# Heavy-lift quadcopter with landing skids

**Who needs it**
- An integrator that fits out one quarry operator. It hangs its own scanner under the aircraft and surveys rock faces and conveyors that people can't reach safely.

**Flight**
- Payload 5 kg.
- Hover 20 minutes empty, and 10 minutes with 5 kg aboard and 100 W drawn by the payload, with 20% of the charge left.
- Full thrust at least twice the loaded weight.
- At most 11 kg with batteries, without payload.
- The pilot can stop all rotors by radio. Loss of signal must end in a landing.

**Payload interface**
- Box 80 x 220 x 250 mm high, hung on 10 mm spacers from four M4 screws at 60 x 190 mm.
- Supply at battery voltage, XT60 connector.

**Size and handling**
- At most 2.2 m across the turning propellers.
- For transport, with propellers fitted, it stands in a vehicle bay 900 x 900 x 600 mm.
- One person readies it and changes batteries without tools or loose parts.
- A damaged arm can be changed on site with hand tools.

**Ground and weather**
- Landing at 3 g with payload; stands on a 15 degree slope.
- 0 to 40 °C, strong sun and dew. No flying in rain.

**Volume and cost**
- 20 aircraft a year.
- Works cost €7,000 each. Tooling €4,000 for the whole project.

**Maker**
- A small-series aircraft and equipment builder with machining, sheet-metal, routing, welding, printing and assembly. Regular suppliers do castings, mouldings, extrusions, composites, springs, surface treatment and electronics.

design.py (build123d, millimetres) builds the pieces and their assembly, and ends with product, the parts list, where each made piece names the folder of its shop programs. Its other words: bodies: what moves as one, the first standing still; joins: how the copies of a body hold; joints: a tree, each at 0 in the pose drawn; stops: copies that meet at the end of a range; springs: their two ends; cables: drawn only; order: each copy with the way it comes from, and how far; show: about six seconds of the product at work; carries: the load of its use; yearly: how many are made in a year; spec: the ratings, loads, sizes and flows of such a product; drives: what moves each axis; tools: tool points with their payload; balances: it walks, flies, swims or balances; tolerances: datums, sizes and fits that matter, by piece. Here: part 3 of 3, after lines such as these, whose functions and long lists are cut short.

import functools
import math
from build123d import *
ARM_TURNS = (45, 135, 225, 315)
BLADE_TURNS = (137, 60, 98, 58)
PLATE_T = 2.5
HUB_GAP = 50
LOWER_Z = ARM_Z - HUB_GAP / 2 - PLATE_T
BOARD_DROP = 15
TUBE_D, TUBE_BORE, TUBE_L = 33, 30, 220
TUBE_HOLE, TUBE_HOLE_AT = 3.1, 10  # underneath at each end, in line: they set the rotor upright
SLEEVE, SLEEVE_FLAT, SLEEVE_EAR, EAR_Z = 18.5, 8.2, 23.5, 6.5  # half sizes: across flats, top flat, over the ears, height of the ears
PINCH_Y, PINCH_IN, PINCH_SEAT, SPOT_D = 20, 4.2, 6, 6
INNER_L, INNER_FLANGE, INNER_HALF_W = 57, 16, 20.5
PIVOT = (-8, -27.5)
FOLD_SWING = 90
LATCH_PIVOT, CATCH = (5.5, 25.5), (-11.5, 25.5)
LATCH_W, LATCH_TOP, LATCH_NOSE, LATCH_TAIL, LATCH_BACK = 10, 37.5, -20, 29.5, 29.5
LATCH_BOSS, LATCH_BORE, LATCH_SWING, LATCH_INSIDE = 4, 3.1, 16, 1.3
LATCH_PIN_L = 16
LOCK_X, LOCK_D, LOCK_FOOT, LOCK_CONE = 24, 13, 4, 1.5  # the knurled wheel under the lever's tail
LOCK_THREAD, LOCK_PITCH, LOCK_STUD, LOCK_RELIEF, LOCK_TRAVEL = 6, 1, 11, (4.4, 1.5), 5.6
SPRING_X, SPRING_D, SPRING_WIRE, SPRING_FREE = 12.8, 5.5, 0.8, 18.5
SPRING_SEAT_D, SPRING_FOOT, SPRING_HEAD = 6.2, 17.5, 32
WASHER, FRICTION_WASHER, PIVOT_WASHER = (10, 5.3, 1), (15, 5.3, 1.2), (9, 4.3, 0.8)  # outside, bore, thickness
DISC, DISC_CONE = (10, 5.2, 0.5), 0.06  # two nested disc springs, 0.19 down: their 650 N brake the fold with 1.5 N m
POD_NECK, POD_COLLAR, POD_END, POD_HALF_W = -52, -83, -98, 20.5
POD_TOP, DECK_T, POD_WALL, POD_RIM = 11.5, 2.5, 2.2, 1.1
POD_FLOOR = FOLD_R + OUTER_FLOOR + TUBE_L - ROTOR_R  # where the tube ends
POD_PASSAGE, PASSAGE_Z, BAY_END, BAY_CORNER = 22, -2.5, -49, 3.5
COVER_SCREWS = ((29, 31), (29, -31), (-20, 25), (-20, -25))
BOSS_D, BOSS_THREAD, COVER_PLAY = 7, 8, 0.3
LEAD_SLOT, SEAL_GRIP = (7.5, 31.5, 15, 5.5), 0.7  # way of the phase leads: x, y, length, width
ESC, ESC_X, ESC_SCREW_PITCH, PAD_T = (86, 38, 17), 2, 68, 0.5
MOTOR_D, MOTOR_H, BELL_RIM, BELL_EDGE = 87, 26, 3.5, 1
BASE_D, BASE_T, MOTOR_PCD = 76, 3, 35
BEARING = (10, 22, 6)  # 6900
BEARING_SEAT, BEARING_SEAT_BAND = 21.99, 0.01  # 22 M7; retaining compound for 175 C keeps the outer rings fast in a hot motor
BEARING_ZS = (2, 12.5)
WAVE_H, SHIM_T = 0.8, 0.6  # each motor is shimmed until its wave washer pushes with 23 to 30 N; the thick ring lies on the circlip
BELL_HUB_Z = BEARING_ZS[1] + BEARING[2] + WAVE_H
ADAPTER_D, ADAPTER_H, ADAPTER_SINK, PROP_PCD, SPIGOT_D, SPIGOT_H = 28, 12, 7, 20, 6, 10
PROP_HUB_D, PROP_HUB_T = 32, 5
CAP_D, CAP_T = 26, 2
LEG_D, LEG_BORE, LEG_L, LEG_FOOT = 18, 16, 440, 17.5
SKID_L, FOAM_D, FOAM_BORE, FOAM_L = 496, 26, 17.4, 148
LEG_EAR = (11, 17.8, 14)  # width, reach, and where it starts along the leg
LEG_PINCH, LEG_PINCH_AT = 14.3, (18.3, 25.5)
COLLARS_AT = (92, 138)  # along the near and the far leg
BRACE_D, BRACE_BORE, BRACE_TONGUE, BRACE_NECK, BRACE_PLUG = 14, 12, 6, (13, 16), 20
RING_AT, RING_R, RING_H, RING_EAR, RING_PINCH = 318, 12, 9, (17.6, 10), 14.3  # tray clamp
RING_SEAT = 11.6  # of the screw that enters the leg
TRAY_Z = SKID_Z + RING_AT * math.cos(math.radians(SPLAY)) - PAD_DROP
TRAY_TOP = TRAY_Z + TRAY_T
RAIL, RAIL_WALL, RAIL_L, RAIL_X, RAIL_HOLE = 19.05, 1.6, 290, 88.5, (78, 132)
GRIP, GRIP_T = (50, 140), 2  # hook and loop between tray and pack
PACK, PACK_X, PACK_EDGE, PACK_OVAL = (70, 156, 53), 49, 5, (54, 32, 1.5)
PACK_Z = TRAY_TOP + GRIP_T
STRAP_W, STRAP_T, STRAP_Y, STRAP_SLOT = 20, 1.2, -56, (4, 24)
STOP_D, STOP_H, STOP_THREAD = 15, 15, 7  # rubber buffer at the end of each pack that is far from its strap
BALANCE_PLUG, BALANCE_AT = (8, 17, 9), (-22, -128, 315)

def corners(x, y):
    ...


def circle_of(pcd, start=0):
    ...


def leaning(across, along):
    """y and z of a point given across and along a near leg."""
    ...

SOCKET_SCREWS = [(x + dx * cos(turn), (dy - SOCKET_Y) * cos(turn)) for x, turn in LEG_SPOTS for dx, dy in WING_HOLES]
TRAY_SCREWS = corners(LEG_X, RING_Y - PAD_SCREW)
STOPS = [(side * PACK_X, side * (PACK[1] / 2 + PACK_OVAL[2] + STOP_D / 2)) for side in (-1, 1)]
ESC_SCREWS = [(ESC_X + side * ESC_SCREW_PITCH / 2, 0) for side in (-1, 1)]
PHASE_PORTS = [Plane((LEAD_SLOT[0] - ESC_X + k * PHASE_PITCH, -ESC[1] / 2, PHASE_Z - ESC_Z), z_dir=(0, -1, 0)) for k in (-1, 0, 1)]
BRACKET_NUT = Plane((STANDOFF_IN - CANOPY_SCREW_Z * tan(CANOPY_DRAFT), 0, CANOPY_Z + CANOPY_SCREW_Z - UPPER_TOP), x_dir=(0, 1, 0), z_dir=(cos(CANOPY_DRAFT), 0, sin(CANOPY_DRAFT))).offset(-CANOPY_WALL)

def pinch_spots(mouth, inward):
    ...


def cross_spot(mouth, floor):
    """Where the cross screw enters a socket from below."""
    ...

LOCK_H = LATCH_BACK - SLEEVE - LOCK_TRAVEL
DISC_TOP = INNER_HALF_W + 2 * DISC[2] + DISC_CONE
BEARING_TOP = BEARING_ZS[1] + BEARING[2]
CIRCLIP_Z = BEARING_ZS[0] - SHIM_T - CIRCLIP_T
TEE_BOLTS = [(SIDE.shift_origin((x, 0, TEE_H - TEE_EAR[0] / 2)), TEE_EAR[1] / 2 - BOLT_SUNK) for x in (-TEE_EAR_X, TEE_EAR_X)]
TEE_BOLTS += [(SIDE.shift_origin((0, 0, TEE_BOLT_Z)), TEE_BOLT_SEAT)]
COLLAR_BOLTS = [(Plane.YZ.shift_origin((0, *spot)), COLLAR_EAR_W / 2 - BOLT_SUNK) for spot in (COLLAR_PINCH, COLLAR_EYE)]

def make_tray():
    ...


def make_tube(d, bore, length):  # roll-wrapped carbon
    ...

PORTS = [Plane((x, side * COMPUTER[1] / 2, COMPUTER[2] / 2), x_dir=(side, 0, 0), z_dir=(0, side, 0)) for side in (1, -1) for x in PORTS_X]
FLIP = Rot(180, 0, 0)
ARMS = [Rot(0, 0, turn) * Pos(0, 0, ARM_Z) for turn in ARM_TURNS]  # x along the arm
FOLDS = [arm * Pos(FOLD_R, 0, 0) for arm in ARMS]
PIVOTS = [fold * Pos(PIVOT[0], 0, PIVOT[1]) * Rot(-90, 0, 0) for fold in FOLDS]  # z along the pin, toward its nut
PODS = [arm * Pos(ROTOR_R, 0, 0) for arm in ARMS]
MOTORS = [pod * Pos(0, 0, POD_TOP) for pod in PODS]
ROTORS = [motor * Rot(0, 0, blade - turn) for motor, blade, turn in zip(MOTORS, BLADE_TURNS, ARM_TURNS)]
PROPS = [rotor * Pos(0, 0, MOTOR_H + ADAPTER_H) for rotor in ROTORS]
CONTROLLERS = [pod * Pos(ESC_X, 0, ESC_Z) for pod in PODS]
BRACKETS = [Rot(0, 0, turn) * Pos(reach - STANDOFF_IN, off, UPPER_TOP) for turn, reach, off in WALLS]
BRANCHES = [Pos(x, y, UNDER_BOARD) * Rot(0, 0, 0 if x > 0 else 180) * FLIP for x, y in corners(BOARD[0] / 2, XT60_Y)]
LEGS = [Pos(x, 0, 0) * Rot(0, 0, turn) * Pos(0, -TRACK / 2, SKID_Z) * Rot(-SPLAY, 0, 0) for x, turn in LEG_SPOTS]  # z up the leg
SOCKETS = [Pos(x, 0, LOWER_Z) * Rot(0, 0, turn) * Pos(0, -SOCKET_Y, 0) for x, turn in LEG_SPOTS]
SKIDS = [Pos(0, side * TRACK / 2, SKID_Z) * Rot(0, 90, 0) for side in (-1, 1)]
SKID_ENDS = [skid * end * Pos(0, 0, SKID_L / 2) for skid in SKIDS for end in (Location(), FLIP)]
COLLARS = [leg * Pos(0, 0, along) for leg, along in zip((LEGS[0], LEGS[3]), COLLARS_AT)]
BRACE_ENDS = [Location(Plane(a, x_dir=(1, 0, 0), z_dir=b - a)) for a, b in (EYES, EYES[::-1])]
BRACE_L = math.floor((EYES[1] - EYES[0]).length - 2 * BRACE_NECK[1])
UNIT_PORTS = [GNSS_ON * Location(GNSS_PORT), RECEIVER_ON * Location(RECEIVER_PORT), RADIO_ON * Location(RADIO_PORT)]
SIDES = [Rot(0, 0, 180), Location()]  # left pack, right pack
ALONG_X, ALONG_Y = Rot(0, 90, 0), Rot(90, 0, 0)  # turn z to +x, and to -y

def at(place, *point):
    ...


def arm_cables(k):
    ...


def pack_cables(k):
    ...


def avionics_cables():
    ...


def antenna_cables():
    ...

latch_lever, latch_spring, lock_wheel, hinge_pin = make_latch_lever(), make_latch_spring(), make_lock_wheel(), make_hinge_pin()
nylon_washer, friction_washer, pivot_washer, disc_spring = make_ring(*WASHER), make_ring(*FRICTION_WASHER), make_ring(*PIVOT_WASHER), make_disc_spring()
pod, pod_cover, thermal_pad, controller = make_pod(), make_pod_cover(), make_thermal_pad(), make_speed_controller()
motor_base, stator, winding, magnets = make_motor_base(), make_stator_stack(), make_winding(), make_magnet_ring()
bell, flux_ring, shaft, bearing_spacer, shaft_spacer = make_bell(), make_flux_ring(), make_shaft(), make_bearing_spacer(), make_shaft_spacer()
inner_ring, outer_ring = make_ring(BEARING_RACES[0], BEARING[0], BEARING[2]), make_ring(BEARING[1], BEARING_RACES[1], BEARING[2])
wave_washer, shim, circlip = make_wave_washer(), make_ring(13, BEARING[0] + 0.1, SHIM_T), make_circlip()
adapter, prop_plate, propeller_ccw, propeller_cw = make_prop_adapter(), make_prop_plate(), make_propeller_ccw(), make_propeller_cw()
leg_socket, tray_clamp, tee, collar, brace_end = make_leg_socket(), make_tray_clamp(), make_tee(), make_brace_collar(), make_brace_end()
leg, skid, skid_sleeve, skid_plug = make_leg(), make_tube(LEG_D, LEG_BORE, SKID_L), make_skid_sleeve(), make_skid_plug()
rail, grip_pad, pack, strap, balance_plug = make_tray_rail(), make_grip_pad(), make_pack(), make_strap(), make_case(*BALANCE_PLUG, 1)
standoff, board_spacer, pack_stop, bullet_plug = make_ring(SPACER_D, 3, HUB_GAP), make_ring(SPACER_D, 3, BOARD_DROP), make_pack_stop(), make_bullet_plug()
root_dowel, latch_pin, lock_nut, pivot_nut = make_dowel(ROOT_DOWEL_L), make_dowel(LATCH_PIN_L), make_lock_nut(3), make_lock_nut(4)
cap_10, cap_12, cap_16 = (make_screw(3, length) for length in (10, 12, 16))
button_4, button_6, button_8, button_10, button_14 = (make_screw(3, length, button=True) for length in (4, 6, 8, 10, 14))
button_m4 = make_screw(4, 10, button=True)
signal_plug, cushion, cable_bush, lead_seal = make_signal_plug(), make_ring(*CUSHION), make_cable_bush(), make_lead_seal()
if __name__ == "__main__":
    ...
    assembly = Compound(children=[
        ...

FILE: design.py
        *[place * Pos(0, 0, INNER_HALF_W + i * DISC[2]) * disc_spring for place in PIVOTS for i in (0, 1)],  # Disc spring
        *[place * Pos(0, 0, DISC_TOP) * pivot_washer for place in PIVOTS],  # Pivot washer
        *[place * Pos(0, 0, DISC_TOP + PIVOT_WASHER[2]) * pivot_nut for place in PIVOTS],  # Pivot nut
        *[fold * latch_lever for fold in FOLDS],  # Latch lever
        *[fold * Pos(LOCK_X, 0, SLEEVE) * lock_wheel for fold in FOLDS],  # Lock wheel
        *[fold * Pos(SPRING_X, 0, SPRING_FOOT) * latch_spring for fold in FOLDS],  # Latch spring
        *[fold * Pos(LATCH_PIVOT[0], LATCH_PIN_L / 2, LATCH_PIVOT[1]) * ALONG_Y * latch_pin for fold in FOLDS],  # Latch pin
        *[fold * Pos(CATCH[0], LATCH_PIN_L / 2, CATCH[1]) * ALONG_Y * latch_pin for fold in FOLDS],  # Catch pin

        *[place * pod for place in PODS],  # Pod
        *[place * Pos(x, y, PINCH_SEAT) * cap_12 for place in PODS for x, y in pinch_spots(POD_END, 1)],  # Pod screw
        *[place * Pos(*cross_spot(POD_END, POD_FLOOR)) * FLIP * button_4 for place in PODS],  # Cross screw
        *[place * Pos(POD_FLOOR, 0, PASSAGE_Z) * ALONG_X * cable_bush for place in PODS],  # Cable bush
        *[place * Pos(0, 0, -SLEEVE) * pod_cover for place in PODS],  # Pod cover
        *[place * Pos(x, y, -SLEEVE) * FLIP * button_6 for place in PODS for x, y in COVER_SCREWS],  # Cover screw
        *[place * Pos(0, 0, -PAD_T) * thermal_pad for place in CONTROLLERS],  # Thermal pad
        *[place * controller for place in CONTROLLERS],  # Speed controller
        *[place * Location(port) * bullet_plug for place in CONTROLLERS for port in PHASE_PORTS],  # Bullet plug
        *[place * Pos(x, y, -SLEEVE) * FLIP * button_6 for place in PODS for x, y in ESC_SCREWS],  # Controller screw

        *[motor * motor_base for motor in MOTORS],  # Motor base
        *[motor * Pos(x, y, -DECK_T) * FLIP * button_m4 for motor in MOTORS for x, y in circle_of(MOTOR_PCD, 45)],  # Motor screw
        *[motor * Pos(*LEAD_SLOT[:2]) * lead_seal for motor in MOTORS],  # Lead seal
        *[motor * stator for motor in MOTORS],  # Stator stack
        *[motor * winding for motor in MOTORS],  # Winding
        *[motor * Pos(0, 0, z) * outer_ring for motor in MOTORS for z in BEARING_ZS],  # Bearing outer ring
        *[motor * Pos(0, 0, z) * inner_ring for motor in MOTORS for z in BEARING_ZS],  # Bearing inner ring
        *[motor * Pos(0, 0, BEARING_ZS[0] + BEARING[2]) * bearing_spacer for motor in MOTORS],  # Bearing spacer
        *[rotor * Pos(0, 0, BEARING_ZS[0] + BEARING[2]) * shaft_spacer for rotor in ROTORS],  # Shaft spacer
        *[rotor * shaft for rotor in ROTORS],  # Shaft
        *[rotor * bell for rotor in ROTORS],  # Bell
        *[rotor * flux_ring for rotor in ROTORS],  # Flux ring
        *[rotor * magnets for rotor in ROTORS],  # Magnet ring
        *[rotor * Pos(0, 0, BELL_HUB_Z - WAVE_H) * wave_washer for rotor in ROTORS],  # Wave washer
        *[rotor * Pos(0, 0, BEARING_ZS[0] - SHIM_T) * shim for rotor in ROTORS],  # Shim
        *[rotor * Pos(0, 0, CIRCLIP_Z) * circlip for rotor in ROTORS],  # Circlip
        *[rotor * Pos(0, 0, MOTOR_H) * adapter for rotor in ROTORS],  # Prop adapter
        *[prop * Pos(x, y, -ADAPTER_SINK) * cap_10 for prop in PROPS for x, y in circle_of(PROP_PCD, 45)],  # Adapter screw
        *[prop * propeller_ccw for prop in PROPS[0::2]],  # Propeller CCW
        *[prop * propeller_cw for prop in PROPS[1::2]],  # Propeller CW
        *[prop * Pos(0, 0, PROP_HUB_T) * prop_plate for prop in PROPS],  # Prop plate
        *[prop * Pos(x, y, PROP_HUB_T + CAP_T) * button_14 for prop in PROPS for x, y in circle_of(PROP_PCD)],  # Prop screw

        *[place * leg_socket for place in SOCKETS],  # Leg socket
        *[Pos(x, y, LOWER_Z + PLATE_T) * button_8 for x, y in SOCKET_SCREWS],  # Socket screw
        *[place * Pos(LEG_EAR[0] / 2, *leaning(-LEG_PINCH, -s)) * ALONG_X * cap_10 for place in SOCKETS for s in LEG_PINCH_AT],  # Leg screw
        *[place * Pos(0, 0, LEG_FOOT) * leg for place in LEGS],  # Leg
        *[place * tee for place in LEGS],  # Tee
        *[place * Location(plane.offset(seat)) * cap_12 for place in LEGS for plane, seat in TEE_BOLTS[:2]],  # Tee screw
        *[place * Location(plane.offset(seat)) * cap_16 for place in LEGS for plane, seat in TEE_BOLTS[2:]],  # Skid screw
        *[place * Location(plane.offset(-seat)) * FLIP * lock_nut for place in LEGS for plane, seat in TEE_BOLTS],  # Tee nut
        *[place * Pos(0, 0, -SKID_L / 2) * skid for place in SKIDS],  # Skid
        *[place * Pos(0, 0, 1 - FOAM_L) * skid_sleeve for place in SKID_ENDS],  # Skid sleeve
        *[place * skid_plug for place in SKID_ENDS],  # Skid plug
        *[place * collar for place in COLLARS],  # Brace collar
        *[place * Location(plane.offset(seat)) * cap_16 for place in COLLARS for plane, seat in COLLAR_BOLTS],  # Collar screw
        *[place * Location(plane.offset(-seat)) * FLIP * lock_nut for place in COLLARS for plane, seat in COLLAR_BOLTS],  # Collar nut
        *[place * brace_end for place in BRACE_ENDS],  # Brace end
        BRACE_ENDS[0] * Pos(0, 0, BRACE_NECK[1]) * make_tube(BRACE_D, BRACE_BORE, BRACE_L),  # Brace-1

        *[place * Pos(0, 0, RING_AT) * tray_clamp for place in LEGS],  # Tray clamp
        *[place * Pos(RING_PINCH, -RING_EAR[1] / 2, RING_AT) * ALONG_Y * cap_10 for place in LEGS],  # Clamp screw
        *[place * Pos(0, -RING_SEAT, RING_AT) * ALONG_Y * button_4 for place in LEGS],  # Ring screw
        Pos(0, 0, TRAY_Z) * make_tray(),  # Tray-1
        *[Pos(x, y, TRAY_TOP) * button_10 for x, y in TRAY_SCREWS],  # Tray screw
        *[side * Location(Plane((RAIL_X, 0, TRAY_Z - RAIL_WALL), x_dir=(-1, 0, 0), z_dir=(0, 1, 0))) * rail for side in SIDES],  # Tray rail
        *[Pos(x, y, TRAY_TOP) * button_14 for x, y in corners(*RAIL_HOLE)],  # Rail screw
        *[Pos(x, y, TRAY_Z - RAIL_WALL) * FLIP * lock_nut for x, y in corners(*RAIL_HOLE)],  # Rail nut
        *[side * Pos(PACK_X, 0, PACK_Z - GRIP_T) * grip_pad for side in SIDES],  # Grip pad
        *[Pos(x, y, TRAY_TOP) * pack_stop for x, y in STOPS],  # Pack stop
        *[Pos(x, y, TRAY_Z) * FLIP * button_m4 for x, y in STOPS],  # Stop screw
        *[side * Pos(PACK_X, 0, PACK_Z) * pack for side in SIDES],  # Pack
        *[side * Pos(0, STRAP_Y, TRAY_Z) * strap for side in SIDES],  # Strap
        *[side * Pos(-BALANCE_AT[0], -BALANCE_AT[1], BALANCE_AT[2]) * balance_plug for side in SIDES],  # Balance plug
    ])


# ======== Product
BLACK, BRIGHT, CARBON = "black anodised", "aluminium", "#202023 plastic"


def made(name, material, finish, **more):
    return {name: {"folder": name.lower().replace(" ", "_"), "material": material, "finish": finish, **more}}


def unit(name, sold_as, material, finish, grams, **more):
    return {name: {"bought": sold_as, "material": material, "finish": finish, "grams": grams, **more}}


def standard(sold_as, finish, *names):
    return {name: {"bought": sold_as, "finish": finish} for name in names}


def tapped(start, end, x=0, d=3, male=False):
    return {"male": male, "d": d, "pitch": {3: 0.5, 4: 0.7, 6: LOCK_PITCH}[d], "from": [x, 0, start], "to": [x, 0, end]}


def carbon_tube(name, d, bore, length, more=""):
    return unit(name, f"roll-wrapped 3K carbon fibre tube {d} x {bore}, ground to h9, {length} long{more}", "carbon fibre", CARBON, round(math.pi / 4 * (d * d - bore * bore) * length * 1.55e-3))


AL, STEEL, DARK = "aluminium 6061-T6", "stainless steel", "blackened steel"
LAMINATE = "phenolic laminate"
STATOR = "wound stator for an 87 mm outrunner motor, 36 slots, 52 V 30 A"
HARD_PIN = ("hardened dowel pin 3 m6 x 16, martensitic stainless steel, ISO 8734", "hardened stainless steel, 50 HRC", "ground steel", 0.89)
SHORT_SPACER = ("aluminium round spacer M3 x 15, threaded, outside 6", "aluminium", BLACK, 0.9)
PIECES = {
    **made("Lower plate", LAMINATE, CARBON), **made("Upper plate", LAMINATE, CARBON), **made("Shelf", LAMINATE, "#3c4a3a plastic"), **made("Tray", LAMINATE, CARBON),
    **made("Canopy", "ASA", "#f2f3f5 plastic"), **made("Canopy bracket", "aluminium 5052-H32", BRIGHT), **made("Root clamp", AL, BLACK),
    **made("Distribution board", "FR4", "black plastic"),
    **made("Hinge inner", AL, BLACK), **made("Hinge outer", AL, BLACK), **made("Hinge pin", "stainless steel 420", STEEL),
    **made("Latch lever", "stainless steel 420", DARK, threads=[tapped(LATCH_BACK, LATCH_TOP, LOCK_X, LOCK_THREAD)]), **made("Latch spring", "stainless steel 304", STEEL),
    **made("Lock wheel", "brass C360", "#26262a nickel", threads=[tapped(LOCK_H + LOCK_STUD, LOCK_H + LOCK_RELIEF[1], d=LOCK_THREAD, male=True)]),
    **made("Pod", AL, BLACK), **made("Pod cover", "aluminium 5052-H32", BLACK), **made("Thermal pad", "silicone", "grey rubber"), **made("Lead seal", "silicone", "black rubber"),
    **made("Motor base", AL, BLACK), **made("Bearing spacer", AL, BRIGHT), **made("Shaft spacer", AL, BRIGHT), **made("Bell", "aluminium 7075-T6", BLACK),
    **made("Flux ring", "mild steel S235", "#141416 paint"), **made("Shaft", "stainless steel 420", STEEL),
    **made("Prop adapter", "aluminium 7075-T6", BRIGHT), **made("Prop plate", "aluminium 7075-T6", BRIGHT),
    **made("Leg socket", AL, BLACK), **made("Tray clamp", AL, BLACK), **made("Tray rail", "aluminium 6063-T6", BLACK),
    **made("Tee", "PA12", "#1e1e1e plastic"), **made("Brace collar", "PA12", "#1e1e1e plastic"), **made("Brace end", "PA12", "#1e1e1e plastic"),

    **made("Skid sleeve", "foam", "black rubber"),

    **carbon_tube("Arm tube", TUBE_D, TUBE_BORE, TUBE_L, f", with two {TUBE_HOLE} holes in line"), **carbon_tube("Leg", LEG_D, LEG_BORE, LEG_L, f", with a {TUBE_HOLE} hole"),
    **carbon_tube("Skid", LEG_D, LEG_BORE, SKID_L), **carbon_tube("Brace", BRACE_D, BRACE_BORE, BRACE_L),
    **unit("Propeller CCW", "carbon propeller 28 x 9.4 inch, counter-clockwise", "carbon fibre", "#2a2a2d plastic", 76),
    **unit("Propeller CW", "carbon propeller 28 x 9.4 inch, clockwise", "carbon fibre", "#2a2a2d plastic", 76),
    **unit("Stator stack", STATOR, "electrical steel", "#3f6b4a paint", 88), **unit("Winding", STATOR, "copper", "copper", 52),
    **unit("Magnet ring", "segmented neodymium rotor magnet ring, 42 poles", "neodymium", "nickel", 30),
    **unit("Speed controller", "sensorless brushless speed controller 52 V 30 A, 90 A peak, potted, with sleeved supply and CAN leads and bullet phase sockets", "aluminium", "dark grey paint", 80,
           threads=[tapped(0, 6, side * ESC_SCREW_PITCH / 2) for side in (-1, 1)]),
    **unit("Flight computer", "flight computer 5 V 3 W with gyroscopes, accelerometers and barometer", "ABS", "dark grey plastic", 50),
    **unit("Satellite receiver", "GNSS receiver with compass 5 V 0.5 W", "ABS", "black plastic", 30),
    **unit("Control receiver", "radio control receiver 2.4 GHz 5 V 0.5 W", "ABS", "black plastic", 12),
    **unit("Telemetry radio", "telemetry radio 868 MHz 5 V 2 W", "aluminium", "#55534f paint", 35),
    **unit("Receiver antenna", "sleeve antenna 2.4 GHz with 250 mm coaxial lead", "PVC", "black plastic", 1),
    **unit("Whip antenna", "snap-in quarter-wave whip antenna 868 MHz with 300 mm coaxial lead", "rubber", "black rubber", 4),
    **unit("Pack", "lithium-polymer battery pack 6S 22.2 V 10 Ah 25 C with protection board and thermistor", "lithium-polymer", "#c9ccd0 plastic", 1400),
    **unit("Strap", "hook-and-loop battery strap 20 x 350", "fabric", "black fabric", 6),
    **unit("Grip pad", "self-adhesive hook-and-loop tape 50 x 140, both halves, 7 N/cm2 in shear", "fabric", "black fabric", 5),
    **unit("Pack stop", "rubber buffer 15 x 15 M4, one tapped hole", "rubber", "black rubber", 5, threads=[tapped(0, STOP_THREAD, d=4)]),
    **unit("Payload socket", "XT60 board socket 60 A", "PA6", "#b8561a plastic", 4),
    **unit("Branch socket", "XT60 board socket 60 A", "PA6", "#d9a514 plastic", 4), **unit("Branch plug", "XT60 plug 60 A", "PA6", "#d9a514 plastic", 4),
    **unit("Pack socket", "EC5 anti-spark board socket 120 A", "PA6", "#1a6aa8 plastic", 8), **unit("Pack plug", "EC5 plug with boot 120 A", "PA6", "#1a6aa8 plastic", 10),
    **unit("Balance plug", "JST XH balance plug, 7 pins, with guard", "PA6", "white plastic", 1),
    **unit("Signal plug", "JST GH plug, 6 pins", "PA6", "white plastic", 0.3),
    **unit("Damper", "hollow silicone damper ball 13 x 10 for 7 mm holes, 30 Shore A, 0.25 N/mm", "silicone", "black rubber", 0.6, flexible=True),
    **unit("Bullet plug", "gold-plated bullet plug 3.5 mm 45 A, with sleeve", "brass", "brass", 0.7),
    **unit("Grommet", "rubber grommet for a 14 mm hole, 14 x 10, 2.5 mm panel", "rubber", "black rubber", 1.1, flexible=True),
    **unit("Power grommet", "rubber grommet for a 25 mm hole, 25 x 19, 2.5 mm panel", "rubber", "black rubber", 2.6, flexible=True),
    **unit("End grommet", "EPDM tube end grommet for a 30 mm bore, 20 mm opening", "rubber", "black rubber", 4),
    **unit("Cable bush", "nylon snap bush for a 22 mm hole, 19 mm opening, 10 mm wall", "PA6", "black plastic", 1.2, flexible=True),
    **unit("Loom clip", "nylon P-clip 8 mm, 10 wide, M3, black", "PA6", "black plastic", 0.75, flexible=True),
    **unit("Friction washer", "plastic washer M5, 5.3 x 15 x 1.2, wide, nylon", "PA6", "black plastic", 0.2),
    **unit("Disc spring", "disc spring DIN 2093 A, 10 x 5.2 x 0.5, 325 N", "spring steel 51CrV4", DARK, 0.22, flexible=True),
    **unit("Canopy washer", "rubber washer 3.1 x 7 x 1, EPDM", "rubber", "black rubber", 0.05),
    **unit("Skid plug", "ribbed tube end plug for tube 18 x 1", "LDPE", "black plastic", 1.3),
    **unit("Standoff", "aluminium round spacer M3 x 50, threaded, outside 6", "aluminium", BRIGHT, 3, threads=[tapped(0, HUB_GAP)]),
    **unit("Board spacer", *SHORT_SPACER, threads=[tapped(0, BOARD_DROP)]), **unit("Clip post", *SHORT_SPACER, threads=[tapped(0, BOARD_DROP)]),
    **unit("Wave washer", "wave spring washer 10 x 13.6 x 0.2, for 10 mm shaft, 30 N", "spring steel", STEEL, 0.1, flexible=True),
    **unit("Shim", f"shim ring pack 10 x 13 x {SHIM_T}, steel: one ring of 0.5, made up at assembly with rings of 0.1, 0.2 and 0.3", "steel", "steel", 0.2),
    **unit("Circlip", "shaft circlip DIN 471 10 x 1, groove 9.6 x 1.1", "spring steel", DARK, 0.4, flexible=True),
    **standard("BEARING 6900", "steel", "Bearing outer ring", "Bearing inner ring"),
    # Every screw that doesn't end in a lock nut is set with medium-strength thread locker
    **standard("ISO4762 M3x10", STEEL, "Adapter screw", "Leg screw", "Clamp screw"),
    **standard("ISO4762 M3x12", STEEL, "Root screw", "Hinge screw", "Pod screw", "Tee screw"), **standard("ISO4762 M3x16", DARK, "Skid screw"), **standard("ISO4762 M3x16", STEEL, "Collar screw"),
    **standard("ISO7380 M3x4", DARK, "Tube screw", "Cross screw"), **standard("ISO7380 M3x4", STEEL, "Ring screw"),
    **standard("ISO7380 M3x6", DARK, "Canopy screw", "Cover screw", "Controller screw"), **standard("ISO7380 M4x10", DARK, "Stop screw"),
    **standard("ISO7380 M3x8", DARK, "Plate screw", "Standoff screw", "Board screw", "Socket screw", "Post screw", "Clip screw"),
    **standard("ISO7380 M3x10", DARK, "Bracket screw", "Tray screw"), **standard("ISO7380 M3x14", DARK, "Rail screw"),
    **standard("ISO7380 M3x14", STEEL, "Prop screw"), **standard("ISO7380 M4x10", STEEL, "Motor screw"),
    **standard("ISO10511 M3", STEEL, "Rail nut", "Tee nut", "Collar nut"), **standard("CLINCH M3", STEEL, "Clinch nut"),
    **standard("ISO2338 3x10", STEEL, "Root dowel"), **unit("Latch pin", *HARD_PIN), **unit("Catch pin", *HARD_PIN),
    **standard("NYLON M5", "black plastic", "Hinge washer"), **standard("ISO7089 M4", STEEL, "Pivot washer"), **standard("ISO10511 M4", STEEL, "Pivot nut"),
}
FOUR, UP, DOWN = range(4), [0, 0, 1], [0, 0, -1]
LOCK_TURN = round(360 * LOCK_TRAVEL / LOCK_PITCH)


def one(piece, k=0):
    return f"{piece}-{k + 1}"


def some(piece, count, k=0):
    """The k-th set of so many copies."""
    return [one(piece, k * count + i) for i in range(count)]


def way(place, *direction):
    return [round(c, 5) for c in (place * Pos(*direction)).position - place.position]


def put(copies, source=None, travel=0, **more):
    step = {"put": [copies] if isinstance(copies, str) else copies, **more}
    return {**step, "from": source, "travel": travel} if source else step


def group(name, *steps):
    return {"group": name, "steps": list(steps)}


def propeller(k):
    return one("Propeller CW" if k % 2 else "Propeller CCW", k // 2)


def arm_bodies(k):
    outer = ["Hinge outer", "Latch pin", "Latch spring", "Pod", "Cross screw", "Cable bush", "Pod cover", "Thermal pad", "Speed controller", "Motor base", "Lead seal", "Stator stack", "Winding", "Bearing spacer"]
    rotor = ["Shaft", "Shaft spacer", "Bell", "Flux ring", "Magnet ring", "Wave washer", "Shim", "Circlip", "Prop adapter", "Prop plate"]
    return {
        f"arm {k + 1}": [*(one(piece, k) for piece in outer), one("Arm tube", 2 * k + 1), one("Tube screw", 2 * k + 1), *some("Hinge screw", 2, 2 * k + 1), *some("Pod screw", 2, k),
                         *some("Cover screw", 4, k), *some("Controller screw", 2, k), *some("Bullet plug", 3, k), *some("Motor screw", 4, k), *some("Bearing outer ring", 2, k)],
        f"latch {k + 1}": [one("Latch lever", k)],
        f"lock {k + 1}": [one("Lock wheel", k)],
        f"rotor {k + 1}": [*(one(piece, k) for piece in rotor), propeller(k), *some("Bearing inner ring", 2, k), *some("Adapter screw", 4, k), *some("Prop screw", 4, k)],
    }


def arm_joins(k):
    inner, outer = some("Arm tube", 2, k)
    pairs = [("Latch pin", "Hinge outer", "press"), ("Catch pin", "Hinge inner", "press"), ("Stator stack", "Motor base", "glue"), ("Shaft", "Bell", "press"),
             ("Flux ring", "Bell", "glue"), ("Magnet ring", "Flux ring", "glue"), ("Clinch nut", "Canopy bracket", "press"),
             ("Root dowel", "Root clamp", "press"), ("Lead seal", "Motor base", "press"), ("Cable bush", "Pod", "snap"),
             ("Leg", "Leg socket", "clamp"), ("Tee", "Leg", "clamp"), ("Tray clamp", "Leg", "clamp")]
    return [
        *([one(a, k), one(b, k), how] for a, b, how in pairs),
        *([ring, one("Motor base", k), "press"] for ring in some("Bearing outer ring", 2, k)),
        *([tube, one(socket, k), "clamp"] for tube, socket in ((inner, "Root clamp"), (inner, "Hinge inner"), (outer, "Hinge outer"), (outer, "Pod"))),
        [one("Tee", k), one("Skid", k // 2), "clamp"], [one("Skid sleeve", k), one("Skid", k // 2), "glue"], [one("Skid plug", k), one("Skid", k // 2), "press"],
        [one("End grommet", k), inner, "press"], [one("Branch socket", k), "Distribution board-1", "solder"],
        # Plugs are pushed in by hand and held by their sprung contacts
        [one("Branch plug", k), one("Branch socket", k), "press"], *([plug, one("Speed controller", k), "press"] for plug in some("Bullet plug", 3, k)),
    ]


def side_joins(k):
    return [
        [one("Brace collar", k), one("Leg", 3 * k), "clamp"], [one("Brace end", k), "Brace-1", "glue"], [one("Grip pad", k), "Tray-1", "glue"], [one("Payload socket", k), "Distribution board-1", "solder"],
        [one("Strap", k), one("Pack", k), "tie"], [one("Strap", k), one("Tray rail", k), "tie"],  # drawn tight and closed by hook and loop
        [one("Pack socket", k), "Distribution board-1", "solder"], [one("Pack plug", k), one("Pack socket", k), "press"],  # plugged by hand
    ]


def crosswise(k):
    """How far rotor k turns to lay its blades across the arm, for folding."""
    return (ARM_TURNS[k] - BLADE_TURNS[k]) % 180 - 90


def arm_joints(k):
    n, across = k + 1, way(FOLDS[k], 0, 1, 0)
    return [
        {"name": f"fold {n}", "type": "hinge", "on": "frame", "moves": f"arm {n}", "at": at(FOLDS[k], PIVOT[0], 0, PIVOT[1]), "axis": across, "range": [0, FOLD_SWING],
         "after": {f"lock {n}": LOCK_TURN, f"latch {n}": LATCH_SWING, f"rotor {n}": crosswise(k)}, "holds_by": [one("Latch lever", k), one("Catch pin", k)]},
        # With the arm folded, the lever goes 3 degrees past 0, onto its toe
        {"name": f"latch {n}", "type": "hinge", "on": f"arm {n}", "moves": f"latch {n}", "at": at(FOLDS[k], LATCH_PIVOT[0], 0, LATCH_PIVOT[1]), "axis": across, "range": [0, LATCH_SWING],
         "after": {f"lock {n}": LOCK_TURN}},
        {"name": f"lock {n}", "type": "screw", "on": f"latch {n}", "moves": f"lock {n}", "at": at(FOLDS[k], LOCK_X, 0, LATCH_BACK), "axis": UP, "pitch": LOCK_PITCH, "range": [0, LOCK_TURN]},
        {"name": f"rotor {n}", "type": "hinge", "on": f"arm {n}", "moves": f"rotor {n}", "at": at(MOTORS[k], 0, 0, 0), "axis": UP},
    ]


def arm_stops(k):
    halves = [one("Hinge outer", k), one("Hinge inner", k)]
    return [
        {"joint": f"fold {k + 1}", "at": 0, "between": halves}, {"joint": f"fold {k + 1}", "at": FOLD_SWING, "between": halves},
        {"joint": f"latch {k + 1}", "at": 0, "between": [one("Latch lever", k), one("Catch pin", k)]},
        {"joint": f"latch {k + 1}", "at": LATCH_SWING, "between": [one("Lock wheel", k), one("Hinge outer", k)]},
        {"joint": f"lock {k + 1}", "at": 0, "between": [one("Lock wheel", k), one("Hinge outer", k)]},
        {"joint": f"lock {k + 1}", "at": LOCK_TURN, "between": [one("Lock wheel", k), one("Latch lever", k)]},
    ]


def arm_steps(k):
    """Motor, pod and both halves of arm k, built on the bench; the loom is drawn through each piece as it goes on."""
    n, out, inward, left, right = k + 1, *(way(ARMS[k], *d) for d in ((1, 0, 0), (-1, 0, 0), (0, 1, 0), (0, -1, 0)))
    bearing = lambda i: [one("Bearing outer ring", 2 * k + i), one("Bearing inner ring", 2 * k + i)]
    swing = {"at": at(PODS[k], BAY_END - POD_WALL + POD_RIM + COVER_PLAY, 0, -SLEEVE), "axis": left, "angle": 30}  # boot first, about the cover's rear edge
    return [
        group(f"stator {n}", put(one("Motor base", k)), put(bearing(1), DOWN, 25), put(one("Bearing spacer", k), DOWN, 20), put(one("Shaft spacer", k), DOWN, 20),
              put(bearing(0), DOWN, 15), put(one("Lead seal", k), DOWN, 10), put([one("Stator stack", k), one("Winding", k)], UP, 25)),
        # The bell lies on its back, so the wave washer stays on its hub while the stator is lowered over the shaft
        group(f"motor {n}", put(one("Bell", k)), put(one("Shaft", k), UP, 35), put(one("Flux ring", k), DOWN, 30), put(one("Magnet ring", k), DOWN, 25), put(one("Wave washer", k), DOWN, 25),
              put(f"@stator {n}", DOWN, 35), put(one("Shim", k), DOWN, 10), put(one("Circlip", k), DOWN, 10), put(one("Prop adapter", k), UP, 15), put(some("Adapter screw", 4, k), UP, 25)),
        group(f"controller {n}", put(one("Pod cover", k)), put(one("Thermal pad", k), UP, 10), put(one("Speed controller", k), UP, 10), put(some("Controller screw", 2, k), DOWN, 12),
              put(some("Bullet plug", 3, k), right, 10)),
        group(f"latch {n}", put(one("Latch lever", k)), put(one("Lock wheel", k), DOWN, 10)),
        group(f"outer arm {n}", put(one("Pod", k)), put(f"@motor {n}", UP, 20), put(some("Motor screw", 4, k), DOWN, 45), put(one("Cable bush", k), inward, 55),
              put(f"@controller {n}", DOWN, 30, turn=swing), put(some("Cover screw", 4, k), DOWN, 12), put(one("Arm tube", 2 * k + 1), inward, 50), put(one("Cross screw", k), DOWN, 10),
              put(some("Pod screw", 2, k), UP, 30), put(one("Hinge outer", k), inward, 50), put(one("Tube screw", 2 * k + 1), DOWN, 10), put(some("Hinge screw", 2, 2 * k + 1), UP, 30),
              put(one("Latch spring", k), UP, 20), put(f"@latch {n}", UP, 20), put(one("Latch pin", k), left, 25)),
        group(f"whole arm {n}", put(one("Hinge inner", k)), put(one("Arm tube", 2 * k), inward, 50), put(one("Tube screw", 2 * k), DOWN, 10), put(some("Hinge screw", 2, 2 * k), UP, 30),
              put(one("Root clamp", k), inward, 90), put(one("Root dowel", k), DOWN, 15), put(some("Root screw", 2, k), DOWN, 35), put(one("End grommet", k), inward, 10),
              put(f"@outer arm {n}", out, 40), put([one("Hinge washer", k), one("Friction washer", k)], DOWN, 20), put(one("Hinge pin", k), right, 55),
              *(put(copy, left, 12) for copy in (*some("Disc spring", 2, k), one("Pivot washer", k), one("Pivot nut", k))), put(one("Catch pin", k), left, 25)),
        group(f"bracket {n}", put(one("Canopy bracket", k)), put(one("Clinch nut", k), way(BRACKETS[k] * Location(BRACKET_NUT), 0, 0, -1), 6)),
    ]


def bolt_steps(place, screws, nuts, *axis):
    """Nuts into their hexagons from one side, screws from the other."""
    return [put(nuts, way(place, *(-c for c in axis)), 15), put(screws, way(place, *axis), 25)]


def leg_steps(k):
    down, side = way(LEGS[k], 0, 0, -1), way(LEGS[k], 1, 0, 0)
    return [put(one("Leg", k), down, 40 if k < 2 else LEG_L), put(some("Leg screw", 2, k), side, 20)]


def skid_steps(k):
    tees, down = some("Tee", 2, k), way(LEGS[2 * k], 0, 0, -1)
    ends = [way(SKID_ENDS[2 * k + i], 0, 0, 1) for i in (0, 1)]
    steps = [group(f"skid {k + 1}", put(one("Skid", k)), *(put(tee, way(LEGS[2 * k], 2 * i - 1, 0, 0), SKID_L / 2) for i, tee in enumerate(tees)),
                   *(put(one("Skid plug", 2 * k + i), ends[i], 20) for i in (0, 1)), *(put(one("Skid sleeve", 2 * k + i), ends[i], FOAM_L + 10) for i in (0, 1))),
             put(f"@skid {k + 1}", down, 40)]
    return steps + bolt_steps(LEGS[2 * k], some("Tee screw", 4, k) + some("Skid screw", 2, k), some("Tee nut", 6, k), 0, -1, 0)


ORDER = [
    *(step for k in FOUR for step in arm_steps(k)),
    group("board", put("Distribution board-1"), put(some("Branch socket", 4) + some("Payload socket", 2) + some("Pack socket", 2), DOWN, 10)),
    group("tray", put("Tray-1"), put(some("Tray clamp", 4), DOWN, 15), put(some("Tray screw", 4), UP, 15), put(some("Tray rail", 2), DOWN, 25),
          put(some("Rail screw", 4), UP, 15), put(some("Rail nut", 4), DOWN, 12), put(some("Grip pad", 2), UP, 10), put(some("Pack stop", 2), UP, 10), put(some("Stop screw", 2), DOWN, 12)),
    group("brace", put("Brace-1"), *(put(one("Brace end", k), way(BRACE_ENDS[k], 0, 0, -1), 30) for k in (0, 1))),
    group("upper deck", put("Upper plate-1"), put(some("Damper", 4), UP, 10), put("Shelf-1", UP, 10)),
    put("Lower plate-1"), put(some("Grommet", 2) + some("Power grommet", 4), UP, 12), put(some("Leg socket", 4), DOWN, 15), put(some("Socket screw", 16), UP, 15),
    put(some("Clip post", 4), UP, 10), put(some("Post screw", 4), DOWN, 15),
    put(some("Standoff", 8), UP, 10), put(some("Standoff screw", 8), DOWN, 15), put(some("Board spacer", 4), DOWN, 10), put(some("Board screw", 4), UP, 15),
    *(put(f"@whole arm {k + 1}", UP, 60) for k in FOUR), put(some("Plate screw", 16), DOWN, 15), put(some("Loom clip", 4), UP, 20), put(some("Clip screw", 4), UP, 15),
    put("@board", DOWN, 20), put(some("Board screw", 4, 1), DOWN, 15), put(["Telemetry radio-1", "Whip antenna-1"], DOWN, 25),
    put("@upper deck", UP, 20), put(some("Plate screw", 16, 1), UP, 15),
    *(put(f"@bracket {k + 1}", UP, 45) for k in FOUR), put(some("Bracket screw", 8), UP, 15),
    *leg_steps(0), *leg_steps(1), put("@tray", way(LEGS[0], 0, 0, -1), RING_AT + 20), *leg_steps(2), *leg_steps(3),
    *(put(one(screw, k), way(LEGS[k], 0, -1, 0), 20) for screw in ("Ring screw", "Clamp screw") for k in FOUR),
    *(put(one("Brace collar", k), way(COLLARS[k], 0, 0, -1), COLLARS_AT[k] + 10) for k in (0, 1)), put("@brace", DOWN, 60),
    *(step for k in (0, 1) for step in bolt_steps(COLLARS[k], some("Collar screw", 2, k), some("Collar nut", 2, k), 1, 0, 0)),
    *skid_steps(0), *skid_steps(1),
    *(put(one("Branch plug", k), way(BRANCHES[k], 1, 0, 0), 12) for k in FOUR),
    put(["Flight computer-1", "Satellite receiver-1", "Control receiver-1"], UP, 25), put(some("Receiver antenna", 2), UP, 60),
    put(some("Signal plug", 4), [0, 1, 0], 10), put(some("Signal plug", 4, 1), [0, -1, 0], 10),
    *(put(one("Signal plug", len(PORTS) + k), way(place, 0, 0, 1), 10) for k, place in enumerate(UNIT_PORTS)),
    put("Canopy-1", UP, 100), *(put(one(piece, k), way(BRACKETS[k] * Location(BRACKET_NUT), 0, 0, 1), 12) for piece in ("Canopy washer", "Canopy screw") for k in FOUR),
    put([propeller(k) for k in FOUR], UP, 20), put(some("Prop plate", 4), UP, 12), put(some("Prop screw", 16), UP, 20),
    *(put(one("Pack", k), path=[[0, 0, 18], [(2 * k - 1) * 110, 0, 0]]) for k in (0, 1)), put(some("Strap", 2), in_place="threaded"),
    put(some("Pack plug", 2), DOWN, 15), put(some("Balance plug", 2), UP, 15),
]


def every(joint, value):
    return {f"{joint} {k + 1}": value(k) if callable(value) else value for k in FOUR}


product = {
    "name": "Heavy-lift quadcopter",
    "yearly": 20,
    "pieces": PIECES,
    "bodies": {"frame": ["Lower plate-1"], **{name: copies for k in FOUR for name, copies in arm_bodies(k).items()}},
    "joins": [
        *(join for k in FOUR for join in arm_joins(k)), *side_joins(0), *side_joins(1),
        # The signal plugs latch
        *([one("Signal plug", k), one(unit), "press"] for k, unit in enumerate(len(PORTS) * ["Flight computer"] + ["Satellite receiver", "Control receiver", "Telemetry radio"])),
        *([copy, "Lower plate-1", "snap"] for copy in (*some("Grommet", 2), *some("Power grommet", 4), "Whip antenna-1")),
        *([damper, plate, "snap"] for damper in some("Damper", 4) for plate in ("Upper plate-1", "Shelf-1")),
        # These four stick on double-sided foam tape
        ["Flight computer-1", "Shelf-1", "glue"], ["Satellite receiver-1", "Upper plate-1", "glue"], ["Control receiver-1", "Upper plate-1", "glue"], ["Telemetry radio-1", "Lower plate-1", "glue"],
    ],
    "joints": [joint for k in FOUR for joint in arm_joints(k)],
    "stops": [stop for k in FOUR for stop in arm_stops(k)],
    "springs": [{"copy": one("Latch spring", k), "from": [f"arm {k + 1}", at(FOLDS[k], SPRING_X, 0, SPRING_FOOT)], "to": [f"latch {k + 1}", at(FOLDS[k], SPRING_X, 0, SPRING_HEAD)]} for k in FOUR],
    "drives": [{"joint": f"rotor {k + 1}", "by": [one("Stator stack", k), one("Magnet ring", k)], "rated": 1.7, "peak": 3, "speed": 3700 * 6, "brake": False} for k in FOUR],  # torques estimated
    "tools": [{"on": "Tray-1", "at": [0, 0, TRAY_Z], "payload_kg": 5}],  # estimated
    "balances": True,
    "cables": [*(c for k in FOUR for c in arm_cables(k)), *pack_cables(0), *pack_cables(1), *avionics_cables(), *antenna_cables()],
    "tolerances": {
        "Bell": {"features": [{"at": [0, 0, MOTOR_H - BELL_RIM], "size": "H7"}]},  # the shaft's seat stays tight in a hot motor
        "Motor base": {"features": [{"at": [0, 0, BEARING_TOP / 2], "d": BEARING_SEAT, "size": [-BEARING_SEAT_BAND, BEARING_SEAT_BAND]}]},
    },
    "order": ORDER,
    "show": [
        {"move": {**every("lock", LOCK_TURN), **every("rotor", crosswise)}, "seconds": 0.5},
        {"move": every("latch", LATCH_SWING), "seconds": 0.3},
        {"move": every("fold", FOLD_SWING), "seconds": 1.1},
        {"move": every("fold", 0), "seconds": 1.1},
        {"move": every("latch", 0), "seconds": 0.2},
        {"move": every("lock", 0), "seconds": 0.5},
        {"move": every("rotor", lambda k: 1800 * (-1) ** k), "seconds": 2.8, "steady": True},
    ],
    "carries": [{"on": ["Tray-1"], "newtons": 50}],
    "spec": {
        "grams": 8600, "volts": 44.4, "watts": 800,  # mass with packs, and power in a hover; both estimated
        "loads": [{"on": one("Prop adapter", k), "newtons": 88, "way": UP, "at": at(PROPS[k], 0, 0, 0)} for k in FOUR],
    },
}
